**Product**
A radio-controlled tracked combat robot for the heavyweight class, which wins by pushing and tipping its opponents.

**Who needs it and why**
- A small private team entering one season's televised tournament
- It has a modest workshop, no second machine, and about an hour between bouts

**Volume and cost**
- One machine a year
- A middle-priced entry: neither a budget build nor a showpiece

**Goals and targets**
- Mass: 77 kg at most, the class limit
- Top speed: at least 3 m/s
- Push on the arena floor: at least 500 N
- Drive power: 3,000 W in total, from 24 V on board
- A bout lasts five minutes, mostly manoeuvring with short hard pushes
- Recharge within an hour, without stripping the machine
- Keeps driving when flipped over

**Loads**
- A 77 kg opponent may ride up on the front; allow three times its weight for shocks
- Rams of 10 kN on the foremost point

**Size**
- Fits a pit bench of 1,400 x 850 mm, ready to fight

**Environment**
- Flat indoor arena floor with small steps, grit and metal debris
- Opponents strike from every side

**Safety rules**
- Drive power drops within 1 s of losing the radio signal
- A removable key cuts the main supply, and can be reached whichever way up the machine lies

**Service**
- Whatever wears on the floor can be changed in the pit with hand tools
- Track tension can be set without dismantling the machine

**Open**
- Weapon, layout, materials, processes and suppliers

## Design

**1. What the fight asks**

- An opponent weighs 77 × 9.81 = 755 N, or 2,266 N with the shock factor.
- If it sits on the nose while the front hangs free, the moment is 755 N × 0.558 m = 421 N m.
- Tracks carrying about 70 kg, with an assumed grip of 0.8, push 0.8 × 70 × 9.81 = 549 N. Grip limits the push, so more torque at the tracks would be wasted.

**2. A plough as the weapon**

A powered weapon needs its own motor and energy within 77 kg. I use the drive's push instead, through an unpowered hinged plough.

Its slope decides whether it works. Lifting one edge of an opponent takes half its weight, 378 N. With friction of 0.3 (17°):

- Flanks at 27° need 378 × tan 44° = about 360 N, which the tracks can give.
- Flanks at 49° need about 840 N, which they can't.

So the toe's ridge rises at 25° to about 120 mm. Above that a 47° blade turns the opponent aside. Keeping 25° up to the 398 mm peak would make the robot about 1,570 mm long, too much for the bench.

**3. Two pods and a tube full of motors**

Each pod holds a track, a battery and a reduction. The motors lie back to back in a 140 x 5 mm cross tube: two of 150 mm, two 14 mm flange floors and a 26 mm gap make its 354 mm. Motors inside the pods would compete with the 76 mm thick batteries for a width of 176 mm.

The tube's axis is at half the pod's height, which leaves 57 mm under it either way up.

**4. Track and reduction**

The track is a bought slat conveyor chain, 190.5 mm wide, with rubber pads. Eleven-pocket wheels turn at the noses, and rollers at the four corners carry the robot. A full-height wheel would need about 13:1 for the same speed; the small one needs 7.6:1.

The class limit shapes these parts too. Each pad has an opening of 130 x 18 mm, inside the lines where the rollers press; the wheels' hubs have a waist, and the inner plates have pockets between the spacers. Without these the robot would weigh 1.1 + 0.4 + 0.2 kg more, about 78.4 kg. The price is a third less rubber to wear.

One roller-chain stage of 7.6:1 would need a wheel of about 390 mm in a 254 mm pod. I split it: spur gears 102/26, then chain 33/17.

| Per track | Rated | Peak |
|---|---|---|
| Motor | 3.6 N m | 5.8 N m |
| Sprocket (× 7.615 × 0.9) | 24.7 N m | 39.8 N m |
| Pull (÷ 0.0667 m) | 370 N | 596 N |

Two tracks give 740 N rated, above the grip. Speed is 4,000 / 7.615 = 525 rpm × 0.419 m = 3.7 m/s.

The gears run in a closed case of grease. A bridge plate on four pillars carries the countershaft's outer bearing, and keeps battery and electrics off the chain.

**5. The plough's structure and hinge**

Blade and toe are 2.28 mm wear plate on 3.42 mm ribs. A 25 x 2 mm spar carries the wings, and an A-frame of 8 mm rods props the ridge. Under the shocked opponent I estimate 580 MPa at a wing's free upper edge, still to be tested. S355 would yield there.

The hinge is a 20 mm pin in composite bushes. A central 10 kN ram puts 5 kN on each bush, 16.5 mm from the pin's seat: 83 N m, or about 110 MPa.

The plough swings from -10 to +60° and its weight keeps the lip down. Rubber rings stop it first and steel collars 2° later. The 421 N m acts about 60 mm from the hinge, so each side's stop takes 3.5 kN before any shock factor, and about 10.5 kN with the brief's three. The stop screws, collars and arm tails have still to be worked out for that. The collars sit against the brackets, which keeps the lever under 5 mm.

**6. Power, cables and stopping**

- Two 12 V 16 Ah lead batteries in series, one in each pod, each with a 200 A fuse.
- Isolator, contactor, then one 120 A controller a side.
- Leads between the pods run through nylon ducts past gears and chain, then through the 15 mm between motor and tube. The flanges have open channels, so cables go in with their lugs on.
- The receiver stops its pulses after 0.3 s without signal; a small board drops the contactor 0.5 s later.
- A nylon box covers this board down to the bridge plate, where two set screws shut the spare holes. Each lead has its own hole in the box, 0.4 mm wider than itself, and gets its plug once it is through.
- The isolator's key faces the gap between the pods, reachable either way up.

**7. Making one**

No die pays for itself at one machine, so everything is cut from stock, printed or bought.

- Side plates, bridges and brackets: 6061, milled, with pockets and holes reached from two faces
- Spacers and tension blocks: 6061 flat bar, cut to length and tapped; slide rails: milled HDPE
- Wheels, rollers, axles, pillars, housings, flanges, hinge bosses: turned, with bearing seats open to the ends
- Countershaft: turned and ground; large gears: turned and hobbed; large chain wheels: turned and milled
- Ducts, gear cases and the failsafe board's box: nylon powder printing, which gives walls of 1.5 to 2 mm without a die
- Plough sheets: laser-cut with one fold each; ribs and lips: laser-cut flat
- Tube, spar, rods, pin: sawn stock
- Pads, foam and hatches: laser-cut; battery straps: laser-cut and bent
- Bought: tracks, motors, batteries, controllers, contactor, radio, bearings, roller chains, pinions, bushes
- Failsafe board: etched and soldered in the workshop

**8. Assembly and service**

1. Fit motors and flanges into the tube, with the cables laid in.
2. Screw rollers, spacers and pillars to the inner plates, and these to the motor flanges.
3. Add countershafts, drive wheels and chains, then the bridges with their other electrics already on, then the failsafe board and its box, then the idlers.
4. Fit batteries, then outer plates, rails, tracks and hatches.
5. Weld the plough, line-ream its hinge and fit its pin and brackets. Slide it in from the front; eight screws hold it.

Jack screws set both wheel axles. A hex key reaches them through two holes in one slat. The wear lips unbolt. Two spare tracks are ordered with the first pair, and are drilled for the hex key and padded before the tournament.

**9. Check against the brief**

| Target | Verdict |
|---|---|
| 77 kg | To be tested: estimated at 75.3 kg of pieces + 1.0 kg of cables (4 m × 0.17 + 1.6 m × 0.11 + 0.1 for thin leads) + 0.4 kg allowed for grease, paint, weld metal and the parts on the failsafe board = 76.7 kg; the finished robot must be weighed |
| 3 m/s | Met: 3.7 m/s at rated motor speed, and still above 3 m/s if the batteries sag by a tenth |
| 500 N push | To be tested: 549 N at the assumed grip |
| 3,000 W, 24 V | Missed at rated current: two motors rated at 1,500 W, but at 150 A the batteries sag by 150 × 0.015 = 2.3 V, which leaves about 3,000 × 21.7 / 24 = 2,710 W. Will the buyer take that? Heavier batteries would have only about 0.3 kg left under 77 kg. |
| Five-minute bout | To be tested: estimated five minutes at 100 A, but little over two at 150 A |
| One-hour charge | To be tested: 16 Ah / 20 A = 48 min nominal, through sockets under the hatches. The current falls toward the end of a charge, so the time to refill what a bout takes must be worked out with the charger's curve |
| Drives when flipped | Missed in part: the plough's peak stands above the pods, so it props the front and only the rear of the tracks grips. Will the buyer take that, or a plough without most of its blade? |
| Shocked opponent | To be tested, after the sums for the stops |
| Side blows, small steps, grit | To be tested |
| 10 kN ram | To be tested on sheets and brackets; in a central ram the hinge pin has margin, with about 110 MPa where even unhardened shaft steel yields above 300 MPa |
| 1,400 x 850 mm | Met: 1,238 x 748 mm, about 1,252 mm long with the lip at hinge height |
| Radio loss, 1 s | 0.8 s by its settings; to be tested |
| Key reachable | Met: it sits at half height, 127 mm from either face, in a 354 mm gap that is open above and below |
| Pit service | Met for lips and track tension, and for the tread pads with the spare tracks: the pads are glued to the slats, so a whole track is swapped by driving out one slat's pin |
| Middle price | Not costed; parts and workshop hours must be priced before release |

Weak spots still open:

- A full-speed hit on a rigid wall brings ½ × 77 × 3.7² = about 530 J and will dent the plough. Its sheets and ribs need a sum for that energy, or the team needs a spare plough.
- A 10 kN ram near a wing's end loads the nearer bracket with about 16 kN. Bracket, screws and pin have to be checked for this before release.
- Changing a battery or main fuse means taking the outer plate off, with its 20 screws; this must be timed against the hour between bouts.
- Along the flats the plates stop 7 mm short of the slats, so grit gets into the pods; only the bearings are sealed, and the gears have a case. The roller chains and the controllers' fans still need guards, which aren't in the model. The failsafe board, where a metal chip could hold the contactor closed, has its nylon box.

Before release I need the buyer's two answers. If either is no, a smaller blade or batteries that sag less have to be worked out, and together, as both change the weight. The model below has neither.

design.py (build123d, millimetres) builds the pieces and their assembly, and ends with product, the parts list, where each made piece names the folder of its shop programs. Its other words: bodies: what moves as one, the first standing still; joins: how the copies of a body hold; joints: a tree, each at 0 in the pose drawn; stops: copies that meet at the end of a range; couples: gears, screws, belts and cables; rolls: how it runs on the floor; cables: drawn only; order: each copy with the way it comes from, and how far; show: about six seconds of the product at work; along: threaded on before the wire is fixed; carries: the load of its use; yearly: how many are made in a year; spec: the ratings, loads, sizes and flows of such a product; drives: what moves each axis; tools: tool points with their payload. Part 1 of 3:

FILE: design.py
"""A tracked heavyweight combat robot with two pods, a cross tube that holds the motors, and a hinged plough."""
import math

from build123d import *


# x runs along the cross tube, y forward, z up. Within a pod X is forward from the tube's axis, Y across the pod's
# height from its middle, and Z outward from the inside of the inner plate. But for its electrics, the left pod is the right one turned over.

# ---- Threads and standard fasteners
PITCH = {3: 0.5, 4: 0.7, 5: 0.8, 6: 1, 8: 1.25, 10: 1.5}
TAP_DRILL = {3: 2.5, 4: 3.3, 5: 4.2, 6: 5, 8: 6.8, 10: 8.5}
CLEAR = {3: 3.4, 4: 4.5, 5: 5.5, 6: 6.6, 8: 9, 10: 10.5}
CAP_HEAD = {3: 5.5, 4: 7, 5: 8.5, 6: 10, 8: 13, 10: 16}  # ISO 4762
BUTTON_HEAD = (17.5, 5.5, 0.8, 7.5, 9, 6)  # ISO 7380 M10: diameter, height, rim, top, the dome's radius, key
KEY_FLATS = {3: 2.5, 4: 3, 5: 4, 6: 5, 8: 6, 10: 8}
NUT = {3: (5.5, 2.4), 5: (8, 4.7), 6: (10, 5.2), 8: (13, 6.8)}  # ISO 4032: flats, height
NYLON_COLLAR = {5: (7.5, 6.4, 6.2), 6: (9.4, 8, 7), 8: (12.2, 10.4, 9.2)}  # ISO 7040: the collar at its foot and top, the nut's height
SPRING_WASHER = (6.1, 9.9, 1.6)  # DIN 7980 M6, pressed flat
SINK = 2.24  # ISO 10642: the head's diameter over the thread's
LEAD_IN = 0.5

# ---- Track: 821-K750 nylon double-hinge slat-top chain, with a rubber pad on each slat
POD_H = 254
TRACK_W, SLAT_PITCH, SLAT_GAP, SLAT_T = 190.5, 38.1, 1.8, 4.8
HINGE_W, KNUCKLE_D, SLAT_PIN_D, KNUCKLES, KNUCKLE_GAP = 136.5, 14.3, 6.35, 9, 1
PAD_T, PAD_NOTCH, PAD_NOTCH_W, PAD_R = 5, 2.5, 80, 1
PAD_OPENING = (18, 130, 4)  # width, length, corners; rollers and rails press outside it
WHEEL_TEETH, NOSE_SLATS, SLOPE_SLATS, FLAT_SLATS = 11, 4, 3, 10
SLAT_UNDER = KNUCKLE_D / 2 - SLAT_T  # from the line of the pins to the slat's underside
PIN_HEIGHT = POD_H / 2 - PAD_T - KNUCKLE_D / 2
WHEEL_PITCH_R = SLAT_PITCH / 2 / math.sin(math.pi / WHEEL_TEETH)

# ---- Reduction: spur gears in a case of grease, then an ISO 606 06B-1 roller chain at 2.8 m/s; 102/26 x 33/17 = 7.6 to 1
MODULE, PRESSURE_ANGLE, MOTOR_TEETH, GEAR_TEETH, MOTOR_BACKLASH, GEAR_BACKLASH = 1.5, 20, 26, 102, 0.05, 0.15
GEAR_TOP, GEAR_W, GEAR_WEB, GEAR_RIM_BORE, GEAR_HUB_D, GEAR_HOLES, GEAR_HOLE_D, GEAR_HOLE_R = 21, 12, 5, 136, 34, 6, 36, 45
MOTOR_PINION_W, MOTOR_HUB_D = 15, 32
CASE_ROOM, CASE_WALL, CASE_H, CASE_HOLE_D, CASE_EAR_D, CASE_EAR_R, CASE_EAR_ANGLES = 2, 2, 25.5, 36, 13, 87.5, (50, 125)
CHAIN_PITCH, CHAIN_ROLLER, CHAIN_INSIDE, CHAIN_OVER, CHAIN_W, CHAIN_H, CHAIN_PIN, CHAIN_PLATE = 9.525, 6.35, 5.72, 8.53, 13.5, 8.26, 3.28, 1.05
PINION_TEETH, FINAL_TEETH, FINAL_LINKS, FINAL_PLANE = 17, 33, 80, 35.5
TOOTH_T, TOOTH_OVER, TOOTH_TAPER, TOOTH_TAPER_L = 5.3, 2, 1.2, 5
PINION_HUB_D, PINION_L, SET_SCREW_L = 40, 25, 6
FINAL_BOSS_D, FINAL_SCREWS, FINAL_SCREW_R = 90, 6, 39
RATIO = GEAR_TEETH / MOTOR_TEETH * FINAL_TEETH / PINION_TEETH


def solve(gap, low, high):
    """The value between low and high at which a rising gap(value) closes."""
    for _ in range(50):
        middle = (low + high) / 2
        low, high = (middle, high) if gap(middle) < 0 else (low, middle)
    return middle


def polar(radius, angle, about=(0, 0)):
    return about[0] + radius * math.cos(math.radians(angle)), about[1] + radius * math.sin(math.radians(angle))


def ring(radius, count, start=0, about=(0, 0)):
    return [polar(radius, start + k * 360 / count, about) for k in range(count)]


def mirrored(points):
    """The points, and their twins across the X axis."""
    return [(x, side * y) for x, y in points for side in (1, -1)]


def pitch_r(teeth):
    return CHAIN_PITCH / 2 / math.sin(math.pi / teeth)


def run_angle(teeth, centres):
    """The slant of a roller chain's straight runs, between a wheel and a pinion."""
    return math.degrees(math.asin((pitch_r(teeth) - pitch_r(PINION_TEETH)) / centres))


def chain_centres(teeth, links):
    def spare(centres):
        slant = run_angle(teeth, centres)
        return 2 * centres * math.cos(math.radians(slant)) / CHAIN_PITCH + (teeth + PINION_TEETH) / 2 + (teeth - PINION_TEETH) * slant / 180 - links

    return solve(spare, 80, 400)


def chain_pins(teeth, links, gap_angle):
    """The pins round a wheel at the origin that has a tooth gap at gap_angle and a pinion on +X, and the angle of a gap of the pinion."""
    centres = chain_centres(teeth, links)
    slant = run_angle(teeth, centres)
    run, wrap = centres * math.cos(math.radians(slant)) / CHAIN_PITCH, PINION_TEETH * (0.5 - slant / 180)
    pins, start = [], (90 - slant - gap_angle) * teeth / 360 % 1
    for s in (start + k for k in range(links)):
        if s < run:
            pins.append(polar(s * CHAIN_PITCH, -slant, polar(pitch_r(teeth), 90 - slant)))
        elif s < run + wrap:
            pinion_angle = 90 - slant - (s - run) * 360 / PINION_TEETH
            pins.append(polar(pitch_r(PINION_TEETH), pinion_angle, (centres, 0)))
        elif s < 2 * run + wrap:
            pins.append(polar((s - run - wrap) * CHAIN_PITCH, 180 + slant, polar(pitch_r(PINION_TEETH), slant - 90, (centres, 0))))
        else:
            pins.append(polar(pitch_r(teeth), slant - 90 - (s - 2 * run - wrap) * 360 / teeth))
    return pins, pinion_angle


def track_pins():
    """The track's pins, clockwise from the tip of the rear nose, about the drive axle; and the angle of its slopes."""
    pins = [polar(WHEEL_PITCH_R, 180 - k * 360 / WHEEL_TEETH) for k in range(NOSE_SLATS // 2 + 1)]
    slope = math.degrees(math.asin((PIN_HEIGHT - pins[-1][1]) / (SLOPE_SLATS * SLAT_PITCH)))
    for angle in [slope] * SLOPE_SLATS + [0] * (FLAT_SLATS // 2):
        pins.append(polar(SLAT_PITCH, angle, pins[-1]))
    pins += [(2 * pins[-1][0] - x, y) for x, y in pins[-2::-1]]
    return pins + [(x, -y) for x, y in pins[-2:0:-1]], slope


def link_places(pins):
    return [Location(((a[0] + b[0]) / 2, (a[1] + b[1]) / 2), math.degrees(math.atan2(b[1] - a[1], b[0] - a[0]))) for a, b in zip(pins, pins[1:] + pins[:1])]


# ---- The axes of a pod
TRACK_PINS, SLOPE = track_pins()
SLATS = link_places(TRACK_PINS)
COUNTER_X = MODULE * (MOTOR_TEETH + GEAR_TEETH) / 2
DRIVE_X = COUNTER_X - chain_centres(FINAL_TEETH, FINAL_LINKS)
IDLER_X = DRIVE_X + max(x for x, y in TRACK_PINS) - WHEEL_PITCH_R
POD_X = (DRIVE_X + IDLER_X) / 2
FINAL_PINS, COUNTER_ANGLE = chain_pins(FINAL_TEETH, FINAL_LINKS, 180)
MOTOR_ANGLE = ((180 - COUNTER_ANGLE) * GEAR_TEETH / 360 % 1 + 0.5) * 360 / MOTOR_TEETH  # a tooth of the pinion in a gap of the gear

# ---- Side plates and hatch
PLATE_T, INSIDE_W = 8, 176
MID_W = INSIDE_W / 2
PLATE_H, PLATE_FLAT, PLATE_NOSE_R, PLATE_NOSE_BACK, PLATE_CORNER_R = 220, 376, 64, 9, 20
POCKET_DEPTH, POCKET_R, SEAT_DEPTH = 5, 8, 2
OUTER_POCKETS = [(24, 80, 62, 100), (118, 174, 62, 100), (-52, 16, 4, 76), (184, 252, 4, 76), (-136, -60, 4, 70), (260, 330, 4, 70)]  # X and Y, from and to
INNER_POCKETS = [(68, 126, 38, 68), (134, 166, 4, 34), (180, 226, 28, 60), (236, 300, 4, 70), (-134, -66, 4, 68), (24, 80, 84, 102), (118, 174, 84, 102), (216, 268, 76, 102)]
HATCH_L, HATCH_H, HATCH_T, HATCH_R = 156, 114, 4.76, 3
HATCH_SCREWS = mirrored([(-68, 47), (68, 47)])
WINDOW_L, WINDOW_H, WINDOW_R = 120, 80, 10
SWITCH_X, SWITCH_HOLE_D = 205, 22.5  # 22 mm panel hole

# ---- Spacers and slide rails
SPACER_W, SPACER_T, SPACER_Y, SPACER_PITCH, SPACER_SCREW_SPAN, SPACER_HOLE_D, SPACER_HOLES = 30, 12, 91, 95, 16, 20, [(0, -56), (0, -32), (0, -8)]
RAIL_L, RAIL_W, RAIL_T, RAIL_GAP, RAIL_FLARE, RAIL_FLARE_L, RAIL_RAMP, RAIL_R, RAIL_BORE_D, RAIL_BORE = 310, 17, 18, 140, 4, 25, 3, 2, 10, 8
RAIL_Y, RAIL_SCREW_SPAN = SPACER_Y + SPACER_T / 2, RAIL_GAP + RAIL_W
RAIL_SCREWS = [(k * SPACER_PITCH, 0) for k in (-1, 0, 1)]
SPACERS = mirrored([(POD_X + x, SPACER_Y) for x, _ in RAIL_SCREWS])
SPACER_SCREWS = [(x + side * SPACER_SCREW_SPAN / 2, y) for x, y in SPACERS for side in (-1, 1)]

# ---- Track wheels, rollers and their fixed axles
WHEEL_BEARING, COUNTER_BEARING, ROLLER_BEARING = (25, 52, 15), (17, 40, 12), (12, 28, 8)  # 6205, 6203, 6001, all sealed (2RS)
WHEEL_D, WHEEL_L, WHEEL_W, DISC_T, WHEEL_HUB_D, WHEEL_BORE, POCKET_D = 133, 88, 76, 8, 62, 46, 14.8
WHEEL_HOLE_D, WHEEL_HOLE_R = 22, 45
WHEEL_WAIST_D, WHEEL_WAIST_IN = 52, 6  # the hub's waist, which begins so far inside the discs
AXLE_SHOULDER_D, AXLE_FIT, AXLE_THREAD = 30, 0.01, 22  # g6
AXLE_CLIP, ROLLER_CLIP = (23.9, 1.3, 1.2, 3, 4.4), (11.5, 1.1, 1, 1.8, 3.3)  # DIN 471: groove, its width, ring, back, lugs
ROLLER_D, ROLLER_L, ROLLER_WAIST_D, ROLLER_WAIST_L, ROLLER_FLARE, ROLLER_BORE, ROLLER_SHOULDER_D, END_THREAD = 50, 168, 28, 139, 3, 22, 16, 16
WHEEL_PRESS, ROLLER_PRESS = 0.02, 0.09  # N7 in aluminium, and tighter in acetal; shoulders and circlips keep the bearings in
SEAT_PLAY, COVER_PLAY, END_PLAY = 0.05, 0.1, 0.4  # of an axle in the inner plate, in the outer plate, and along a shaft
ROLLER_IN = ROLLER_D / 2 - SLAT_UNDER  # from the line of the pins; the rollers touch both the slope and the flat, and carry the robot
ROLLERS = mirrored([(POD_X + side * (FLAT_SLATS * SLAT_PITCH / 2 - ROLLER_IN * math.tan(math.radians(SLOPE / 2))), PIN_HEIGHT - ROLLER_IN) for side in (-1, 1)])
AXLES = [(DRIVE_X, 0), (IDLER_X, 0)]
AXLE_TRAVEL, SLOT_DEPTH, SLOT_PLAY = [(-10, 2), (-10, 10)], 5, 0.2  # the drive axle slides to tension the roller chain, and the idler's to tension the track
BLOCK_OFF, BLOCK_L, BLOCK_W, BLOCK_H, BLOCK_SCREW_SPAN = 42, 14, 40, 18, 26
BLOCKS = [DRIVE_X - BLOCK_OFF, IDLER_X + BLOCK_OFF]
BLOCK_SCREWS = mirrored([(x, BLOCK_SCREW_SPAN / 2) for x in BLOCKS])
KEY_SLAT, KEY_HOLE_D, KEY_HOLES = 19, 9, mirrored([(0, MID_W - BLOCK_H / 2)])  # with this slat at a nose, a hex key reaches the jack screws there

# ---- Countershaft and bridge plate
HOUSING_D, HOUSING_T, HOUSING_PILOT_D, HOUSING_PILOT, HOUSING_LIP_D, HOUSING_SCREW_R = 66, 14, 44, 3, 32, 27
HOUSING_SCREWS = ring(HOUSING_SCREW_R, 4, 45)
COUNTER_D, COLLAR_D, JOURNAL_FIT, HUB_FIT, END_FLOAT = 20, 24, 0.012, 0.015, 0.1  # journals m5
COUNTER_KEY, MOTOR_KEY = (6, 32, 3.5, 2.8), (5, 20, 3, 2.3)  # DIN 6885 A: size, length, depth in the shaft and in the hub
BRIDGE_Z, BRIDGE_R, PILLAR_D = 74, 10, 16
BRIDGE_OUTLINE = [(-94, 58), (-56, 58), (-48, 84), (210, 84), (236, 52), (294, 52)]
BRIDGE_WINDOWS = [(28, 52, 44, 68), (60, 170, 42, 72), (138, 208, 5, 32), (-86, -40, 5, 33)]
PILLARS = mirrored([(-32, 74), (185, 74)])
CASE_SCREWS = mirrored([polar(CASE_EAR_R, angle) for angle in CASE_EAR_ANGLES])
DUCT_L, DUCT_W, DUCT_R, DUCT_Y, DUCT_WALL, DUCT_COLLAR, DUCT_PLAY = 44, 20, 8, 56, 2, 1.5, 0.2

# ---- Cross tube, motor flanges and antenna
TUBE_D, TUBE_WALL, TUBE_L, TUBE_SCREWS, TUBE_SCREW_IN, TUBE_SINK = 140, 5, 354, 8, 66, 0.2
TUBE_ANGLES = [(k + 0.5) * 360 / TUBE_SCREWS for k in range(TUBE_SCREWS)]
FLANGE_D, FLANGE_L, FLANGE_T, FLANGE_BORE, FLANGE_WAIST_D, FLANGE_LAND = 129.6, 78, 14, 116, 122, 24
FLANGE_PILOT_D, FLANGE_PILOT = 78, 7.5
FLANGE_SCREWS = [polar(52, angle) for angle in (0, 45, 135, 180, 225, 315)]
CHANNEL_W, CHANNEL_Y = 35, 47  # open along the whole flange, so that the cables are laid in with their lugs on
MOTOR_D, MOTOR_L, MOTOR_PILOT_D, MOTOR_PILOT, MOTOR_SHAFT_D, MOTOR_SHAFT_L, MOTOR_THREAD = 100, 150, 44, 3, 15, 44, 14
MOTOR_SCREWS = ring(31, 4, 45)
ANTENNA_X, ANTENNA_LEAN, ANTENNA_L, ANTENNA_D, ANTENNA_TIP_D, ANTENNA_TIP_L = 150, 34, 185, 4, 8, 26
ANTENNA_FOOT_D, ANTENNA_FOOT_H, ANTENNA_SPRING_D, ANTENNA_SPRING_R, ANTENNA_STUD = 10, 5, 7, 12, 6
MOUNT_FLATS, MOUNT_COLLAR, MOUNT_D, MOUNT_PITCH, MOUNT_L = 14, 3, 10, 1, 7

# ---- Plough
HINGE_X, SWING = 436, (-10, 60)  # the swing between the rubber stops; steel ends it 2 degrees on, before the blade meets the tracks
PIN_D, PIN_SEAT, PIN_FIT = 20, 7, 0.02
BUSH_D, BUSH_OVERSIZE, BUSH_L, BUSH_FLANGE_D, BUSH_FLANGE = 23, 0.05, 21.5, 30, 1.5  # ISO 3547 wrapped bush in H7
THRUST_BORE, THRUST_T, HINGE_PLAY = 20.3, 1.5, 0.8
BRACKET_T, BRACKET_RELIEF, BRACKET_STEP, BRACKET_NOSE_R, BRACKET_R, BRACKET_HOLE = 17, 2, -60, 26, 14, (-98, 48)
BRACKET_SCREWS = mirrored([(-118, 36), (-78, 36)])
STOP_R, STOP_D, STOP_T, STOP_SLEEVE_D, STOP_COLLAR_D, STOP_COLLAR, STOP_FLANGE_D, STOP_FLANGE = 66, 28, 10, 20, 24, 7, 23, 3
STOP_SLEEVE_L = STOP_T + STOP_COLLAR
TAIL_W, TAIL_L, TAIL_PAD_L, TAIL_PAD_T, PLUG_WELD_D = 26, 62, 18, 7.94, 12
TAIL_ANGLE = 180 - sum(SWING) / 2
STOP_ANGLE = (SWING[1] - SWING[0]) / 2 + math.degrees(math.asin((TAIL_W + STOP_D) / 2 / STOP_R))
STOPS = mirrored([polar(STOP_R, 180 - STOP_ANGLE)])
BOSS_D, BOSS_L, BOSS_SPIGOT, HINGE_TUBE_WALL, WELD_PLAY = 35, 28, 6, 2, 0.3
BOSS_X = TUBE_L / 2 - BRACKET_T - HINGE_PLAY - THRUST_T - BUSH_FLANGE
ARM_X, ARM_T, ARM_HUB_R, ARM_TOP, ARM_BACK, ARM_BACK_R, ARM_HOLES = 146, 3.42, 41, 290, (60, 150), 40, [(80, -11, 48), (186, -27, 48), (250, -49, 32)]
CHEEK_X, CHEEK_TOP, CHEEK_HUB_R, RIB_END, RIB_FOOT, RIB_SHELF, RIB_R = 350, 180, 22, 14, 28, 108, 3
SPAR_D, SPAR_WALL, SPAR_AT = 25, 2, (136, -27)  # forward and up from the hinge
VENT_D = 4  # lets the hot air out of the spar as it is welded shut
ROD_D, POST_LEAN, BRACE_ANGLE, BRACE_PEAK = 8, 20, 39, 210
APEX_Y, APEX_Z, RIDGE_SLOPE, BLADE_FOLD, BLADE_T, BLADE_BEND_R = 457, 392, 47, 33, 2.28, 7
BLADE_HALF, WING_DROP, BLADE_FOOT, BLADE_R = 380, 196, 112, 8
TOE_SLOPE, KNEE_Z, TOE_HALF, TOE_SHORT = 25, 120, 371, 16  # flat enough for the tracks' grip to wedge an opponent up
LIP_W, LIP_T, LIP_LAND, LIP_SHORT, LIP_SCREWS, LIP_SCREW_PITCH, LIP_SCREW_Y = 54, 4.76, 1, 1, 5, 78, 42
EYE_AT, EYE_D, EYE_WIRE, EYE_COLLAR_D, EYE_COLLAR, EYE_SHANK = (92, 64), 28, 6, 17, 5, 11

# ---- Batteries and electrics
BATTERY_L, BATTERY_H, BATTERY_W, BATTERY_X, POST_NOTCH, POST_SINK = 181, 167, 76, 146, 24, 8
FOAM_L, FOAM_W, FOAM_T, CUSHION_T, CUSHION_FITTED, CUSHION_AT, END_PAD_Z = 60, 20, 2, 6, 4, 80, 18
STRAP_W, STRAP_T, STRAP_BEND_R, STRAP_PLAY, STRAP_FOOT, STRAP_R, STRAP_SCREW_IN, STRAP_SCREW_SPAN = 80, 2.66, 3, 1.5, 22, 3, 6, 56
STRAP_HALF = BATTERY_L / 2 + STRAP_PLAY + STRAP_T
STRAP_SCREWS = mirrored([(side * (STRAP_HALF + STRAP_FOOT - STRAP_SCREW_IN), STRAP_SCREW_SPAN / 2) for side in (-1, 1)])
DECK_Z = BRIDGE_Z + PLATE_T
BATTERY_Z = DECK_Z + CUSHION_FITTED
POSTS = [(side * (BATTERY_L - POST_NOTCH) / 2, (BATTERY_H - POST_NOTCH) / 2) for side in (-1, 1)]
SOCKET_X, SOCKET_SIZE, SOCKET_STUDS, SOCKET_POLE = -56, (48, 36, 12), mirrored([(0, 10)]), 8
LEAD_FUSE_SIZE, LEAD_FUSE_Z = (26, 12, 10), 150
POLE_THREAD, LUG_T, LUG_D, LUG_L, LUG_OFFSET, LUG_RISE, EAR_T = 12, 2, 9, 23, 14, 18, 4
LUG_W, BOOT_W, BOOT_H, BOOT_GRIP, BOOT_PLAY = 12, 15, 11, 0.3, 0.4
TAG_D, TAG_HOLE_D, TAG_T, TAG_NECK, TAG_NECK_W, TAG_BEND, TAG_BEND_R, TAG_LEG, TAG_BARREL_L = 12, 6.4, 0.8, 8, 2.8, 45, 2, 2.5, 4.8  # M6 ring terminals of the thin leads
SUPPLY_BARREL_D, CHARGE_BARREL_D = 3.3, 4  # for 0.5 to 1.5 and for 1.5 to 2.5 mm2
CONTROLLER_X, CONTROLLER_SIZE, CONTROLLER_EAR = -64, (58, 76, 26), 46
CONTROLLER_POLES = dict(zip(("minus", "motor b", "plus", "motor a"), mirrored([(-16, 29), (16, 29)])))
CONTACTOR_D, CONTACTOR_H, CONTACTOR_EAR, CONTACTOR_POLES = 52, 38, 34, [(-12, 0), (12, 0)]
FUSE_X, FUSE_SIZE, FUSE_EAR, FUSE_POLES = 281, (24, 70, 18), 44, mirrored([(0, 25)])
ISOLATOR_D, ISOLATOR_H, ISOLATOR_POLES, SWITCH_NUT = 44, 47, mirrored([(0, 12)]), (28, 5)
KEY_SWITCH_SIZE, RECEIVER_SIZE, RECEIVER_Z = (30, 40, 44), (34, 46, 18), 132
BOARD_L, BOARD_W, BOARD_T, BOARD_R, BOARD_HOLE_D, STANDOFF, SUPPLY_PITCH = 54, 82, 1.6, 3, 3.2, (5.5, 8, 6), 3.96  # JST VH
BOARD_HOLES = mirrored([(-23, 36), (23, 36)])
BOARD_PLUGS = {"supply": (21, -21), "coil": (4, -24), "left in": (21, -7), "right in": (21, 7), "left out": (-21, -7), "right out": (-21, 14), "key": (0, 34)}
BOX_WALL, BOX_PLAY, BOX_TOP, BOX_POST = 1.5, 0.4, 24, 12  # BOX_TOP is measured from the board
DECK_SCREWS = mirrored([(CONTROLLER_X, CONTROLLER_EAR), (0, CONTACTOR_EAR), (FUSE_X, FUSE_EAR)])
HEAVY_D, MOTOR_LEAD_D = 7, 6  # 16 and 10 mm2
RISER, FRONT_RISER = (40, -56), (283, 59)  # where heavy cables pass the bridge plate

UP, DOWN = (Align.CENTER, Align.CENTER, Align.MIN), (Align.CENTER, Align.CENTER, Align.MAX)
OVER = Rot(180, 0, 0)


# ---- Features that many pieces share. Holes go down from the places that are given.
def on(points, z, over=False):
    return [Pos(x, y, z) * (OVER if over else Rot(0, 0, 0)) for x, y in points]


def bored(places, d, depth):
    with Locations(*places):
        Cylinder(d / 2, depth, align=DOWN, mode=Mode.SUBTRACT)


def drill_depth(size, thread):
    return thread + 3 * PITCH[size]


def tapped(places, size, thread):
    """A blind thread, with the tap drill's run-out under it."""
    bored(places, size, thread)
    bored(places, TAP_DRILL[size], drill_depth(size, thread))


def sunk(places, size, depth):
    with Locations(*places):
        Cone(CLEAR[size] / 2, SINK * size / 2, (SINK * size - CLEAR[size]) / 2, align=DOWN, mode=Mode.SUBTRACT)
    bored(places, CLEAR[size], depth)


def section(points):
    """Half the section of a turned piece, from (radius, height) points."""
    with BuildSketch(Plane.XZ) as half:
        Polygon(*points, align=None)
    return half.sketch


def boxes(spans, radius, z):
    """Round-cornered rectangles from their spans, on both sides of the X axis."""
    with BuildSketch(Plane.XY.offset(z)) as sketch:
        for x0, x1, y0, y1 in spans:
            with Locations(*mirrored([((x0 + x1) / 2, (y0 + y1) / 2)])):
                RectangleRounded(x1 - x0, y1 - y0, radius)
    return sketch.sketch


def duct_section(more, z):
    """The outside of a cable duct, or so much more all round."""
    with BuildSketch(Plane.XY.offset(z)) as outline:
        RectangleRounded(DUCT_L + 2 * more, DUCT_W + 2 * more, DUCT_R + more)
    return outline.sketch


def duct_holes(z):
    return boxes([(-DUCT_L / 2 - DUCT_PLAY, DUCT_L / 2 + DUCT_PLAY, DUCT_Y - DUCT_W / 2 - DUCT_PLAY, DUCT_Y + DUCT_W / 2 + DUCT_PLAY)], DUCT_R + DUCT_PLAY, z)


def belt_round(circles):
    """The outline that wraps circles (centre, radius), given anticlockwise; a radius of 0 is a corner."""
    ways = []
    for (a, ra), (b, rb) in zip(circles, circles[1:] + circles[:1]):
        ways.append(math.degrees(math.atan2(b[1] - a[1], b[0] - a[0]) - math.acos((ra - rb) / math.dist(a, b))))
    with BuildSketch() as outline:
        with BuildLine():
            for k, (centre, radius) in enumerate(circles):
                if radius:
                    CenterArc(centre, radius, ways[k - 1], (ways[k] - ways[k - 1]) % 360)
                after, its_radius = circles[(k + 1) % len(circles)]
                Line(polar(radius, ways[k], centre), polar(its_radius, ways[k], after))
        make_face()
    return outline.sketch


# ---- Pod frame
def plate_outline():
    x, y = PLATE_FLAT / 2 - PLATE_CORNER_R * math.tan(math.radians(SLOPE / 2)), PLATE_H / 2 - PLATE_CORNER_R
    top = [((POD_X + side * x, y), PLATE_CORNER_R) for side in (1, -1)]
    return belt_round([((IDLER_X - PLATE_NOSE_BACK, 0), PLATE_NOSE_R), *top, ((DRIVE_X, 0), PLATE_NOSE_R), *[((cx, -cy), r) for (cx, cy), r in top[::-1]]])


def axle_slots(axle_d):
    with BuildSketch() as slots:
        for (x, y), (back, forward) in zip(AXLES, AXLE_TRAVEL):
            with Locations((x + (back + forward) / 2, y)):
                SlotCenterToCenter(forward - back, axle_d + SLOT_PLAY)
    return slots.sketch


def moved(points, x):
    return [(x + px, py) for px, py in points]


def make_inner_plate():
    """Its inside is z = 0; the face toward the gap is smooth."""
    with BuildPart() as plate:
        extrude(plate_outline(), -PLATE_T)
        extrude(boxes(INNER_POCKETS, POCKET_R, 0), -POCKET_DEPTH, mode=Mode.SUBTRACT)
        extrude(axle_slots(AXLE_SHOULDER_D), -SLOT_DEPTH, mode=Mode.SUBTRACT)
        extrude(duct_holes(0), -PLATE_T, mode=Mode.SUBTRACT)
        bored(on([(0, 0)], 0), FLANGE_PILOT_D, PLATE_T)
        bored(on([(SWITCH_X, 0)], 0), SWITCH_HOLE_D, PLATE_T)
        bored(on([(COUNTER_X, 0)], 0), HOUSING_PILOT_D, HOUSING_PILOT + LEAD_IN)
        bored(on(ROLLERS, 0), ROLLER_SHOULDER_D, SEAT_DEPTH)
        bored(on(PILLARS, 0), PILLAR_D, SEAT_DEPTH)
        bored(on(moved(BRACKET_SCREWS, HINGE_X), 0), 8, PLATE_T)
        bored(on(moved(CASE_SCREWS, COUNTER_X), 0), 4, PLATE_T)
        sunk(on(FLANGE_SCREWS, 0), 8, PLATE_T)
        sunk(on(SPACER_SCREWS + ROLLERS + PILLARS + BLOCK_SCREWS, -PLATE_T, True), 6, PLATE_T)
        sunk(on(moved(HOUSING_SCREWS, COUNTER_X), -PLATE_T, True), 5, PLATE_T)
    return plate.part


def make_cable_duct():
    """It lines the holes of inner plate and bridge plate, which hold it by its collars, and takes the cables past gears and chain."""
    with BuildPart() as duct:
        extrude(duct_section(0, -PLATE_T), BRIDGE_Z + 2 * PLATE_T)
        for z in (0, BRIDGE_Z - DUCT_PLAY - DUCT_WALL):
            extrude(duct_section(DUCT_COLLAR, z), DUCT_WALL)
        extrude(duct_section(-DUCT_WALL, -PLATE_T), BRIDGE_Z + 2 * PLATE_T, mode=Mode.SUBTRACT)
        chamfer(duct.edges().group_by(Axis.Z)[0] + duct.edges().group_by(Axis.Z)[-1], LEAD_IN)
    return duct.part


def window():
    with BuildSketch() as opening:
        with Locations((POD_X, 0)):
            RectangleRounded(WINDOW_L, WINDOW_H, WINDOW_R)
    return opening.sketch


def make_outer_plate():
    """Its inside is z = 0. It is the pod's cover: with it off, battery, fuse, controller and the failsafe board's box lie open."""
    with BuildPart() as plate:
        extrude(plate_outline(), PLATE_T)
        extrude(boxes(OUTER_POCKETS, POCKET_R, 0), POCKET_DEPTH, mode=Mode.SUBTRACT)
        extrude(axle_slots(WHEEL_BEARING[0]), SLOT_DEPTH, mode=Mode.SUBTRACT)
        extrude(window(), PLATE_T, mode=Mode.SUBTRACT)
        bored(on(ROLLERS, 0, True), ROLLER_BEARING[0] + COVER_PLAY, SEAT_DEPTH)
        bored(on(moved(HATCH_SCREWS, POD_X), PLATE_T), 5, PLATE_T)
        sunk(on(SPACER_SCREWS + ROLLERS + BLOCK_SCREWS, PLATE_T), 6, PLATE_T)
    return plate.part


def hatch_outline():
    with BuildSketch() as outline:
        RectangleRounded(HATCH_L, HATCH_H, HATCH_R)
    return outline.sketch


def make_hatch():
    with BuildPart() as hatch:
        extrude(hatch_outline(), HATCH_T)
        sunk(on(HATCH_SCREWS, HATCH_T), 5, HATCH_T)
    return hatch.part


SPACER_ENDS = [Location((x * SPACER_SCREW_SPAN / 2, end * MID_W, 0), (-90 * end, 0, 0)) for x in (-1, 1) for end in (-1, 1)]


def make_spacer():
    """It lies along y; the rails are screwed to its top, and the battery bears on its solid half."""
    with BuildPart() as spacer:
        Box(SPACER_W, INSIDE_W, SPACER_T)
        bored(on(mirrored([(0, RAIL_SCREW_SPAN / 2)]), SPACER_T / 2), 5, SPACER_T)
        bored(on(SPACER_HOLES, SPACER_T / 2), SPACER_HOLE_D, SPACER_T)
        tapped(SPACER_ENDS, 6, END_THREAD)
    return spacer.part


def rail_outline():
    x, y = RAIL_L / 2, RAIL_W / 2
    half = [(x, -y), (x, y - RAIL_FLARE), (x - RAIL_FLARE_L, y)]
    with BuildSketch() as outline:
        Polygon(*half, *[(-px, py) for px, py in half[::-1]], align=None)
        fillet(outline.vertices(), RAIL_R)
    return outline.sketch


def make_slide_rail():
    """Its flank at +y guides the knuckles, and flares at both ends to lead them in. Its top stands 2 under the slats, and backs them only on a bump."""
    with BuildPart() as rail:
        Box(RAIL_L, RAIL_W, RAIL_T, align=UP)
        chamfer(rail.faces().sort_by(Axis.Z)[-1].edges().filter_by(Axis.Y), RAIL_RAMP)
        extrude(rail_outline(), RAIL_T, mode=Mode.INTERSECT)
        bored(on(RAIL_SCREWS, RAIL_T), RAIL_BORE_D, RAIL_BORE)
        bored(on(RAIL_SCREWS, RAIL_T), CLEAR[5], RAIL_T)
    return rail.part


def bridge_outline():
    with BuildSketch() as outline:
        Polygon(*[(x, -y) for x, y in BRIDGE_OUTLINE], *BRIDGE_OUTLINE[::-1], align=None)
        fillet(outline.vertices(), BRIDGE_R)
    return outline.sketch


def make_bridge_plate():
    """It carries the countershaft's outer bearing, and keeps battery and electrics from the chain."""
    with BuildPart() as plate:
        extrude(bridge_outline(), PLATE_T)
        extrude(boxes(BRIDGE_WINDOWS, POCKET_R, 0), PLATE_T, mode=Mode.SUBTRACT)
        extrude(duct_holes(0), PLATE_T, mode=Mode.SUBTRACT)
        bored(on([(COUNTER_X, 0)], PLATE_T), HOUSING_PILOT_D, PLATE_T)
        bored(on(PILLARS, 0, True), PILLAR_D, SEAT_DEPTH)
        sunk(on(PILLARS, PLATE_T), 6, PLATE_T)
        sunk(on(moved(HOUSING_SCREWS, COUNTER_X), PLATE_T), 5, PLATE_T)
        bored(on(moved(STRAP_SCREWS, BATTERY_X), PLATE_T), 5, PLATE_T)
        bored(on(DECK_SCREWS, PLATE_T), 4, PLATE_T)
        bored(on(BOARD_HOLES, PLATE_T), 3, PLATE_T)
    return plate.part


def rod_profile(d, start, end):
    r = d / 2
    return [(0, start), (r - LEAD_IN, start), (r, start + LEAD_IN), (r, end - LEAD_IN), (r - LEAD_IN, end), (0, end)]


def ends(start, end):
    return [Pos(0, 0, end), Pos(0, 0, start) * OVER]


PILLAR = rod_profile(PILLAR_D - SEAT_PLAY, -SEAT_DEPTH, BRIDGE_Z + SEAT_DEPTH)


def make_pillar():
    with BuildPart() as pillar:
        revolve(section(PILLAR), Axis.Z)
        tapped(ends(-SEAT_DEPTH, BRIDGE_Z + SEAT_DEPTH), 6, END_THREAD)
    return pillar.part


# ---- Running gear
SLAT_TOPS = [slat * Location((0, KNUCKLE_D / 2, 0), (-90, 0, 0)) for slat in SLATS]


def make_track():
    """Forty slats, closed into a loop round a pod by their pins; one is drilled for the key."""
    with BuildPart() as slat:
        with Locations((0, SLAT_UNDER + SLAT_T / 2, 0)):
            Box(SLAT_PITCH - SLAT_GAP, SLAT_T, TRACK_W)
        width = (HINGE_W + KNUCKLE_GAP) / KNUCKLES
        for k in range(KNUCKLES):
            end, z = (1, -1)[k % 2], (k - KNUCKLES // 2) * width
            with Locations((-end * SLAT_PITCH / 2, 0, z)):
                Box(KNUCKLE_D + 2 * KNUCKLE_GAP, 2 * KNUCKLE_D, width + KNUCKLE_GAP, mode=Mode.SUBTRACT)
            with Locations((end * SLAT_PITCH / 2, 0, z)):
                Cylinder(KNUCKLE_D / 2 - 0.05, width - KNUCKLE_GAP)
        with Locations((SLAT_PITCH / 2, 0, 0)):
            Cylinder(SLAT_PIN_D / 2, HINGE_W - KNUCKLE_GAP)
    with BuildPart() as track:
        with Locations(*SLATS):
            add(slat.part)
        bored([SLAT_TOPS[KEY_SLAT] * Pos(*hole) for hole in KEY_HOLES], KEY_HOLE_D, SLAT_T)
    return track.part


def pad_outline(holes=()):
    with BuildSketch() as outline:
        Rectangle(SLAT_PITCH - SLAT_GAP, TRACK_W)
        with GridLocations(SLAT_PITCH - SLAT_GAP, 1, 2, 1):
            Rectangle(2 * PAD_NOTCH, PAD_NOTCH_W, mode=Mode.SUBTRACT)
        fillet(outline.vertices(), PAD_R)
        RectangleRounded(*PAD_OPENING, mode=Mode.SUBTRACT)
        for hole in holes:
            with Locations(hole):
                Circle(KEY_HOLE_D / 2, mode=Mode.SUBTRACT)
    return outline.sketch


def make_tread_pad():
    with BuildPart() as pad:
        extrude(pad_outline(), PAD_T)
    return pad.part


def make_access_pad():
    with BuildPart() as pad:
        extrude(pad_outline(KEY_HOLES), PAD_T)
    return pad.part


def seat_profile(bearing, press, bore, half):
    """The inside of a wheel from one end to its middle: the bearing's seat, a shoulder and the bore."""
    seat, depth = (bearing[1] - press) / 2, bearing[2]
    return [(seat + LEAD_IN, half), (seat, half - LEAD_IN), (seat, half - depth), (bore / 2, half - depth), (bore / 2, 0)]


def whole(half):
    """A section from its upper half, which starts and ends on the middle plane."""
    return half[1:-1] + [(r, -z) for r, z in half[-2:0:-1]]


def track_wheel_profile():
    hub, spigot, rim, face, half = WHEEL_HUB_D / 2, (WHEEL_HUB_D - SEAT_PLAY) / 2, WHEEL_D / 2, WHEEL_W / 2, WHEEL_L / 2
    waist, flare = WHEEL_WAIST_D / 2, face - DISC_T - WHEEL_WAIST_IN
    outside = [(waist, 0), (waist, flare - hub + waist), (hub, flare), (hub, face - DISC_T), (rim, face - DISC_T), (rim, face), (spigot, face), (spigot, half - LEAD_IN), (spigot - LEAD_IN, half)]
    return whole(outside + seat_profile(WHEEL_BEARING, WHEEL_PRESS, WHEEL_BORE, half))


WHEEL_POCKETS, WHEEL_HOLES, FINAL_SCREW_AT = ring(WHEEL_PITCH_R, WHEEL_TEETH), ring(WHEEL_HOLE_R, FINAL_SCREWS, 180 / FINAL_SCREWS), ring(FINAL_SCREW_R, FINAL_SCREWS)


def make_track_wheel():
    """Drive sprocket and idler alike: two discs with pockets for the track's knuckles, on one hub."""
    with BuildPart() as wheel:
        revolve(section(track_wheel_profile()), Axis.Z)
        bored(on(WHEEL_POCKETS, WHEEL_W / 2), POCKET_D, WHEEL_W)
        bored(on(WHEEL_HOLES, WHEEL_W / 2), WHEEL_HOLE_D, WHEEL_W)
        bored(on(FINAL_SCREW_AT, -WHEEL_W / 2, True), 6, DISC_T)
    return wheel.part


def roller_profile():
    """The rims bear on the slats beside the hinges, and their flanks are chamfered to lead the knuckles in."""
    waist, rim, flank, half = ROLLER_WAIST_D / 2, ROLLER_D / 2, ROLLER_WAIST_L / 2, ROLLER_L / 2
    outside = [(waist, 0), (waist, flank), (rim - ROLLER_FLARE, flank), (rim, flank + ROLLER_FLARE), (rim, half - LEAD_IN), (rim - LEAD_IN, half)]
    return whole(outside + seat_profile(ROLLER_BEARING, ROLLER_PRESS, ROLLER_BORE, half))


def make_roller():
    with BuildPart() as roller:
        revolve(section(roller_profile()), Axis.Z)
    return roller.part


def axle_profile(shoulder_d, bearing, wheel_l, past):
    """A fixed axle that goes so far past each plate's inside, with a shoulder for the first bearing."""
    big, r, start, end, step = (shoulder_d - SEAT_PLAY) / 2, (bearing[0] - AXLE_FIT) / 2, -past, INSIDE_W + past, MID_W - wheel_l / 2
    return [(0, start), (big - LEAD_IN, start), (big, start + LEAD_IN), (big, step), (r, step), (r, end - LEAD_IN), (r - LEAD_IN, end), (0, end)]


def clip_z(wheel_l):
    return MID_W + wheel_l / 2 + END_PLAY


def clip_groove(clip, wheel_l):
    z, r = clip_z(wheel_l), clip[0] / 2
    return section([(r, z), (r + 1, z), (r + 1, z + clip[1]), (r, z + clip[1])])


WHEEL_AXLE = axle_profile(AXLE_SHOULDER_D, WHEEL_BEARING, WHEEL_L, SLOT_DEPTH - SLOT_PLAY)
ROLLER_AXLE = axle_profile(ROLLER_SHOULDER_D, ROLLER_BEARING, ROLLER_L, SEAT_DEPTH)
JACK_Z = (BLOCK_H / 2, INSIDE_W - BLOCK_H / 2)
JACK_HOLES = [Location((d / 2, 0, z), (0, 90, 0)) for d, z in zip((AXLE_SHOULDER_D, WHEEL_BEARING[0]), JACK_Z)]


def make_wheel_axle():
    """Its ends slide in the plates' slots; two jack screws draw it toward the pod's nose, each with a lock nut as its collar behind the block."""
    with BuildPart() as axle:
        revolve(section(WHEEL_AXLE), Axis.Z)
        revolve(clip_groove(AXLE_CLIP, WHEEL_L), Axis.Z, mode=Mode.SUBTRACT)
        bored(JACK_HOLES, 8, AXLE_SHOULDER_D)
    return axle.part


def make_roller_axle():
    with BuildPart() as axle:
        revolve(section(ROLLER_AXLE), Axis.Z)
        revolve(clip_groove(ROLLER_CLIP, ROLLER_L), Axis.Z, mode=Mode.SUBTRACT)
        tapped(ends(-SEAT_DEPTH, INSIDE_W + SEAT_DEPTH), 6, END_THREAD)
    return axle.part


BLOCK_HOLE = Location((BLOCK_L / 2, 0, BLOCK_H / 2), (0, 90, 0))


def make_tension_block():
    with BuildPart() as block:
        Box(BLOCK_L, BLOCK_W, BLOCK_H, align=UP)
        bored([BLOCK_HOLE], CLEAR[8], BLOCK_L)
        bored(on(mirrored([(0, BLOCK_SCREW_SPAN / 2)]), 0, True), 6, BLOCK_H)
    return block.part


# ---- Reduction
def tooth_gap(teeth):
    """ISO 606: one half of the gap on +X, as the floor of the roller's seat, its end, a point on the flank, and the flank's end."""
    seat, flank, spread = 0.505 * CHAIN_ROLLER, 0.12 * CHAIN_ROLLER * (teeth + 2), 110 + 45 / teeth
    centre = polar(seat + flank, spread, (pitch_r(teeth), 0))
    rise = solve(lambda a: math.hypot(*polar(flank, spread - 180 + a, centre)) - pitch_r(teeth) - TOOTH_OVER - 0.2, 0, 45)
    return [(pitch_r(teeth) - seat, 0)] + [polar(flank, spread - 180 + rise * part, centre) for part in (0, 0.5, 1)]


def tooth_gaps(teeth):
    floor, end, flank, tip = tooth_gap(teeth)
    with BuildSketch() as gap:
        with BuildLine():
            ThreePointArc(end, floor, (end[0], -end[1]))
            ThreePointArc(end, flank, tip)
            ThreePointArc(*[(x, -y) for x, y in (end, flank, tip)])
            Polyline(tip, (tip[0] + 2, tip[1]), (tip[0] + 2, -tip[1]), (tip[0], -tip[1]))
        make_face()
    with BuildSketch(Plane.XY.offset(-TOOTH_T / 2)) as gaps:
        with PolarLocations(0, teeth):
            add(gap.sketch)
    return gaps.sketch


def wheel_profile(teeth, bore, hub_d, top):
    """A chain wheel's blank: the teeth lie about z = 0 and taper to their tips, and the hub stands on +z."""
    tip, t, r = pitch_r(teeth) + TOOTH_OVER, TOOTH_T / 2, bore / 2
    rim = [(tip - TOOTH_TAPER_L, -t), (tip, TOOTH_TAPER - t), (tip, t - TOOTH_TAPER), (tip - TOOTH_TAPER_L, t)]
    return [(r, -t), *rim, (hub_d / 2, t), (hub_d / 2, top), (r + LEAD_IN, top), (r, top - LEAD_IN)]


def hub_keyway(bore, key):
    Box(bore / 2 + key[3], key[0], 4 * PINION_L, align=(Align.MIN, Align.CENTER, Align.CENTER), mode=Mode.SUBTRACT)


def tip_r(teeth):
    return MODULE * (teeth / 2 + 1)


def involute_gaps(teeth, backlash, z):
    """The gaps of a spur gear, 2.25 modules deep; the first is on +X."""
    pitch, tip = MODULE * teeth / 2, tip_r(teeth) + 0.2
    base, root = pitch * math.cos(math.radians(PRESSURE_ANGLE)), pitch - 1.25 * MODULE
    involute = lambda r: math.tan(math.acos(base / r)) - math.acos(base / r)
    half = lambda r: math.degrees((math.pi * MODULE / 2 + backlash) / (2 * pitch) + involute(max(r, base)) - involute(pitch))
    flank = [polar(r, half(r)) for r in (root + k * (tip - root) / 6 for k in range(7))]
    other = [(x, -y) for x, y in flank]
    with BuildSketch() as gap:
        with BuildLine():
            Spline(*flank)
            Spline(*other)
            Line(flank[0], other[0])
            Line(flank[-1], other[-1])
        make_face()
    with BuildSketch(Plane.XY.offset(z)) as gaps:
        with PolarLocations(0, teeth):
            add(gap.sketch)
    return gaps.sketch


GEAR_HUB_TOP, FINAL_TOP = FINAL_PLANE - TOOTH_T / 2, MID_W - WHEEL_W / 2 - FINAL_PLANE


def gear_profile():
    """Its rim hangs round the bearing housing."""
    bore, hub, inside, tip, web, low = COUNTER_D / 2, GEAR_HUB_D / 2, GEAR_RIM_BORE / 2, tip_r(GEAR_TEETH), GEAR_TOP - GEAR_WEB, GEAR_TOP - GEAR_W
    return [(bore + LEAD_IN, web), (inside, web), (inside, low), (tip - LEAD_IN, low), (tip, low + LEAD_IN), (tip, GEAR_TOP - LEAD_IN), (tip - LEAD_IN, GEAR_TOP),
            (hub, GEAR_TOP), (hub, GEAR_HUB_TOP), (bore, GEAR_HUB_TOP), (bore, web + LEAD_IN)]


def make_countershaft_gear():
    with BuildPart() as gear:
        revolve(section(gear_profile()), Axis.Z)
        extrude(involute_gaps(GEAR_TEETH, GEAR_BACKLASH, GEAR_TOP - GEAR_W), GEAR_W, dir=(0, 0, 1), mode=Mode.SUBTRACT)
        bored(on(ring(GEAR_HOLE_R, GEAR_HOLES), GEAR_TOP), GEAR_HOLE_D, GEAR_WEB)
        hub_keyway(COUNTER_D, COUNTER_KEY)
    return gear.part


MOTOR_HUB = (MOTOR_SHAFT_D, MOTOR_KEY, MOTOR_HUB_D, (PINION_L - MOTOR_PINION_W) / 2)  # bore, key, hub, and the height of the set screws
FINAL_HUB = (COUNTER_D, COUNTER_KEY, PINION_HUB_D, PINION_L / 2)


def finished_bore(bore, key, hub_d, z):
    """A keyway, and two set screws of the key's size."""
    hub_keyway(bore, key)
    bored([radial(angle, hub_d / 2, z) for angle in (0, 90)], key[0], hub_d / 2)


def make_motor_pinion():
    """Its hub stands on z = 0, toward the motor."""
    bore, hub, tip, teeth_z = MOTOR_SHAFT_D / 2, MOTOR_HUB_D / 2, tip_r(MOTOR_TEETH), PINION_L - MOTOR_PINION_W
    with BuildPart() as pinion:
        revolve(section([(bore + LEAD_IN, 0), (hub, 0), (hub, teeth_z), (tip, teeth_z), (tip, PINION_L - LEAD_IN), (tip - LEAD_IN, PINION_L), (bore, PINION_L), (bore, LEAD_IN)]), Axis.Z)
        extrude(involute_gaps(MOTOR_TEETH, MOTOR_BACKLASH, teeth_z), MOTOR_PINION_W, dir=(0, 0, 1), mode=Mode.SUBTRACT)
        finished_bore(*MOTOR_HUB)
    return pinion.part


def case_outline(more):
    return belt_round([((0, 0), tip_r(GEAR_TEETH) + more), ((-COUNTER_X, 0), tip_r(MOTOR_TEETH) + more)])


def make_gear_case():
    """About the countershaft. With the inner plate it shuts the gears in with their grease, and keeps the floor's grit out."""
    with BuildPart() as case:
        extrude(case_outline(CASE_ROOM + CASE_WALL), CASE_H)
        fillet(case.edges().group_by(Axis.Z)[-1], CASE_WALL)
        with BuildSketch():
            with Locations(*CASE_SCREWS):
                Circle(CASE_EAR_D / 2)
        extrude(amount=EAR_T)
        extrude(case_outline(CASE_ROOM), CASE_H - CASE_WALL, mode=Mode.SUBTRACT)
        bored(on([(0, 0)], CASE_H), CASE_HOLE_D, CASE_WALL)
        bored(on(CASE_SCREWS, EAR_T), CLEAR[4], EAR_T)
    return case.part


def make_final_chain_wheel():
    with BuildPart() as wheel:
        revolve(section(wheel_profile(FINAL_TEETH, WHEEL_HUB_D, FINAL_BOSS_D, FINAL_TOP)), Axis.Z)
        extrude(tooth_gaps(FINAL_TEETH), TOOTH_T, dir=(0, 0, 1), mode=Mode.SUBTRACT)
        bored(on(FINAL_SCREW_AT, FINAL_TOP), CLEAR[6], FINAL_TOP + TOOTH_T / 2)
    return wheel.part

def make_final_pinion():
    with BuildPart() as pinion:
        revolve(section(wheel_profile(PINION_TEETH, COUNTER_D, PINION_HUB_D, PINION_L - TOOTH_T / 2)), Axis.Z)
        extrude(tooth_gaps(PINION_TEETH), TOOTH_T, dir=(0, 0, 1), mode=Mode.SUBTRACT)
        finished_bore(*FINAL_HUB)
    return pinion.part


def radial(angle, radius, z):
    """A place on a cylinder about z that faces outward."""
    return Rot(0, 0, angle) * Location((radius, 0, z), (0, 90, 0))


def make_chain(pins):
    """Inner and outer links, closed into a loop by a joining link."""
    with BuildPart() as inner:
        with BuildSketch(Plane.XY.offset(CHAIN_INSIDE / 2), Plane.XY.offset(-CHAIN_OVER / 2)):
            SlotCenterToCenter(CHAIN_PITCH, CHAIN_H)
        extrude(amount=(CHAIN_OVER - CHAIN_INSIDE) / 2)
        with GridLocations(CHAIN_PITCH, 1, 2, 1):
            Cylinder(CHAIN_ROLLER / 2, CHAIN_INSIDE)
    with BuildPart() as outer:
        with BuildSketch(Plane.XY.offset(CHAIN_OVER / 2 + SEAT_PLAY), Plane.XY.offset(-CHAIN_OVER / 2 - SEAT_PLAY - CHAIN_PLATE)):
            SlotCenterToCenter(CHAIN_PITCH, CHAIN_H)
        extrude(amount=CHAIN_PLATE)
        with GridLocations(CHAIN_PITCH, 1, 2, 1):
            Cylinder(CHAIN_PIN / 2, CHAIN_W)
    with BuildPart() as chain:
        with Locations(*link_places(pins)[::2]):
            add(inner.part)
        with Locations(*link_places(pins)[1::2]):
            add(outer.part)
    return chain.part


COUNTER_START, COUNTER_END = HOUSING_T - COUNTER_BEARING[2], BRIDGE_Z - HOUSING_T + COUNTER_BEARING[2] - END_PLAY
COLLAR_END = GEAR_TOP - GEAR_WEB


def countershaft_profile():
    journal, body, collar, step = (COUNTER_BEARING[0] + JOURNAL_FIT) / 2, (COUNTER_D - HUB_FIT) / 2, COLLAR_D / 2, COUNTER_END - COUNTER_BEARING[2]
    return [(0, COUNTER_START), (journal - LEAD_IN, COUNTER_START), (journal, COUNTER_START + LEAD_IN), (journal, HOUSING_T), (collar, HOUSING_T), (collar, COLLAR_END), (body, COLLAR_END),
            (body, step - LEAD_IN), (body - LEAD_IN, step), (journal, step), (journal, COUNTER_END - LEAD_IN), (journal - LEAD_IN, COUNTER_END), (0, COUNTER_END)]


def key_place(shaft_d, key, z):
    """The floor of a keyway on the +X side of a shaft."""
    return radial(0, shaft_d / 2 - key[2], z)


def keyway(shaft_d, key, z):
    with BuildSketch(Plane(key_place(shaft_d, key, z))) as slot:
        SlotOverall(key[1], key[0])
    return slot.sketch


def make_countershaft():
    with BuildPart() as shaft:
        revolve(section(countershaft_profile()), Axis.Z)
        extrude(keyway(COUNTER_D, COUNTER_KEY, FINAL_PLANE), COUNTER_KEY[2], mode=Mode.SUBTRACT)
    return shaft.part


def housing_profile():
    seat, floor, pilot, lip, rim = COUNTER_BEARING[1] / 2, HOUSING_T - COUNTER_BEARING[2], (HOUSING_PILOT_D - SEAT_PLAY) / 2, HOUSING_LIP_D / 2, HOUSING_D / 2
    return [(lip, -HOUSING_PILOT), (pilot - LEAD_IN, -HOUSING_PILOT), (pilot, LEAD_IN - HOUSING_PILOT), (pilot, 0), (rim, 0), (rim, HOUSING_T - LEAD_IN), (rim - LEAD_IN, HOUSING_T),
            (seat + LEAD_IN, HOUSING_T), (seat, HOUSING_T - LEAD_IN), (seat, floor), (lip, floor)]


def make_bearing_housing():
    with BuildPart() as housing:
        revolve(section(housing_profile()), Axis.Z)
        bored(on(HOUSING_SCREWS, HOUSING_T), 5, HOUSING_T)
    return housing.part


# ---- Cross tube and motors
TUBE_SCREW_PLACES = [radial(angle, TUBE_D / 2 - TUBE_SINK, end * (TUBE_L / 2 - TUBE_SCREW_IN)) for end in (-1, 1) for angle in TUBE_ANGLES]
ANTENNA_HOLE = radial(90, TUBE_D / 2, ANTENNA_X)


def make_cross_tube():
    """It lies along z, with its top toward +y."""
    with BuildPart() as tube:
        with BuildSketch():
            Circle(TUBE_D / 2)
            Circle(TUBE_D / 2 - TUBE_WALL, mode=Mode.SUBTRACT)
        extrude(amount=TUBE_L / 2, both=True)
        with Locations(*[place * Pos(0, 0, TUBE_SINK) for place in TUBE_SCREW_PLACES]):
            CounterSinkHole(CLEAR[5] / 2, SINK * 5 / 2 + TUBE_SINK, 2 * TUBE_WALL, 90)
        bored([ANTENNA_HOLE], MOUNT_D, 2 * TUBE_WALL)
    return tube.part


def flange_profile():
    out, waist, bore, pilot, hole, land = FLANGE_D / 2, FLANGE_WAIST_D / 2, FLANGE_BORE / 2, (FLANGE_PILOT_D - SEAT_PLAY) / 2, MOTOR_PILOT_D / 2, FLANGE_LAND - FLANGE_L
    return [(hole, FLANGE_PILOT), (pilot - LEAD_IN, FLANGE_PILOT), (pilot, FLANGE_PILOT - LEAD_IN), (pilot, 0), (out, 0), (out, -FLANGE_T), (waist, -FLANGE_T), (waist, land), (out, land),
            (out, 1 - FLANGE_L), (out - 1, -FLANGE_L), (bore, -FLANGE_L), (bore, -FLANGE_T), (hole + LEAD_IN, -FLANGE_T), (hole, LEAD_IN - FLANGE_T)]


SLEEVE_SCREWS = [radial(angle, FLANGE_D / 2, -TUBE_SCREW_IN) for angle in TUBE_ANGLES]
SLEEVE_WALL = (FLANGE_D - FLANGE_BORE) / 2


def make_motor_flange():
    """A cup round the motor: its floor is screwed to the inner plate at z = 0, and the tube to its sleeve."""
    with BuildPart() as flange:
        revolve(section(flange_profile()), Axis.Z)
        with Locations(*on(mirrored([(0, (CHANNEL_Y + TUBE_D / 2) / 2)]), 0)):
            Box(CHANNEL_W, TUBE_D / 2 - CHANNEL_Y, FLANGE_L, align=DOWN, mode=Mode.SUBTRACT)
        bored(on(FLANGE_SCREWS, 0), 8, FLANGE_T)
        bored(on(MOTOR_SCREWS, FLANGE_PILOT), CLEAR[6], FLANGE_T + FLANGE_PILOT)
        bored(SLEEVE_SCREWS, 5, SLEEVE_WALL + 1)
    return flange.part


MOTOR_Z = -PLATE_T - FLANGE_T
MOTOR_KEY_Z = MOTOR_SHAFT_L - PINION_L / 2
BELL, CAN_WALL, AIR_GAP, ARMATURE_L, COMMUTATOR, BRUSH_BOX, BRUSH_BOX_Y = 18, 16, 1, 80, (36, 24), (14, 10, 16), -54


def make_motor_case():
    """Face at z = 0; can, magnets and end bells, with the leads' box under the brush end."""
    r, bore, room = MOTOR_D / 2, (MOTOR_SHAFT_D + SEAT_PLAY) / 2, MOTOR_D / 2 - CAN_WALL
    pilot = (MOTOR_PILOT_D - SEAT_PLAY) / 2
    with BuildPart() as case:
        revolve(section([(bore, MOTOR_PILOT), (pilot, MOTOR_PILOT), (pilot, 0), (r - 1, 0), (r, -1), (r, 2 - MOTOR_L), (r - 2, -MOTOR_L), (0, -MOTOR_L), (0, 4 - MOTOR_L), (bore, 4 - MOTOR_L),
                         (bore, BELL - MOTOR_L), (room, BELL - MOTOR_L), (room, -BELL), (bore, -BELL)]), Axis.Z)
        with Locations((0, BRUSH_BOX_Y, 2 - MOTOR_L)):
            Box(*BRUSH_BOX, align=UP)
        bored(on(MOTOR_SCREWS, 0), 6, MOTOR_THREAD)
    return case.part


def make_motor_armature():
    shaft, iron, copper, front = (MOTOR_SHAFT_D - HUB_FIT) / 2, MOTOR_D / 2 - CAN_WALL - AIR_GAP, COMMUTATOR[0] / 2, -BELL - END_FLOAT
    with BuildPart() as armature:
        revolve(section([(0, 4 + END_FLOAT - MOTOR_L), (shaft, 4 + END_FLOAT - MOTOR_L), (shaft, front - ARMATURE_L - COMMUTATOR[1]), (copper, front - ARMATURE_L - COMMUTATOR[1]), (copper, front - ARMATURE_L),
                         (iron, front - ARMATURE_L), (iron, front - 4), (copper, front), (shaft, front), (shaft, MOTOR_SHAFT_L - LEAD_IN), (shaft - LEAD_IN, MOTOR_SHAFT_L), (0, MOTOR_SHAFT_L)]), Axis.Z)
        extrude(keyway(MOTOR_SHAFT_D, MOTOR_KEY, MOTOR_KEY_Z), MOTOR_KEY[2], mode=Mode.SUBTRACT)
    return armature.part


# The foot's spring lets the whip lie flat when the robot runs upside down; it is drawn solid
WHIP = Pos(-ANTENNA_SPRING_R, 0, ANTENNA_FOOT_H) * Rot(0, -ANTENNA_LEAN, 0) * Pos(ANTENNA_SPRING_R, 0, 0)


def make_antenna_mount():
    """An insulated M6 socket with a screened tail, which goes through the tube's hole first; its collar lies on z = 0."""
    with BuildPart() as mount:
        Cylinder(MOUNT_D / 2, MOUNT_L, align=DOWN)
        extrude(hex_socket(MOUNT_FLATS, 0), MOUNT_COLLAR)
        bored([Pos(0, 0, MOUNT_COLLAR)], 6, ANTENNA_STUD + 1)
    return mount.part


def make_antenna_foot():
    """An M6 stud and the whip's spring, which lead to the wire that is wound on the whip."""
    with BuildPart() as foot:
        Cylinder(3, ANTENNA_STUD, align=DOWN)
        with BuildSketch():
            RegularPolygon(ANTENNA_FOOT_D / 2, 6, major_radius=False)
        extrude(amount=ANTENNA_FOOT_H)
        with BuildSketch(Plane.XY.offset(ANTENNA_FOOT_H)):
            Circle(ANTENNA_SPRING_D / 2)
        revolve(axis=Axis((-ANTENNA_SPRING_R, 0, ANTENNA_FOOT_H), (0, -1, 0)), revolution_arc=ANTENNA_LEAN)
    return foot.part


def make_antenna_whip():
    with BuildPart() as whip:
        Cylinder(ANTENNA_D / 2, ANTENNA_L - ANTENNA_TIP_L, align=UP)
    return whip.part


def make_antenna_tip():
    with BuildPart() as tip:
        Cylinder(ANTENNA_TIP_D / 2, ANTENNA_TIP_L, align=UP)
        fillet(tip.edges().sort_by(Axis.Z)[-1], ANTENNA_TIP_D / 2 - 1)
        chamfer(tip.edges().sort_by(Axis.Z)[0], (ANTENNA_TIP_D - ANTENNA_D) / 2 - LEAD_IN)
    return tip.part


# ---- Plough. The origins of blade and toe lie on the axes of their folds, at the upper end; their y runs down the ridge.
def facets(fold):
    """The undersides of a folded sheet, left and right."""
    return [Rot(0, side * fold / 2, 0) * Pos(0, 0, BLADE_BEND_R) for side in (-1, 1)]


def ahead(plane, x, z):
    """The y at which a sloping plane has a height z."""
    return plane.origin.Y - (plane.z_dir.X * (x - plane.origin.X) + plane.z_dir.Z * (z - plane.origin.Z)) / plane.z_dir.Y


def sweep_of(plane):
    """How far a level line runs up the ridge within a facet, for each millimetre outward."""
    return plane.x_dir.Z / plane.y_dir.Z


HINGE = Pos(0, HINGE_X, POD_H / 2)
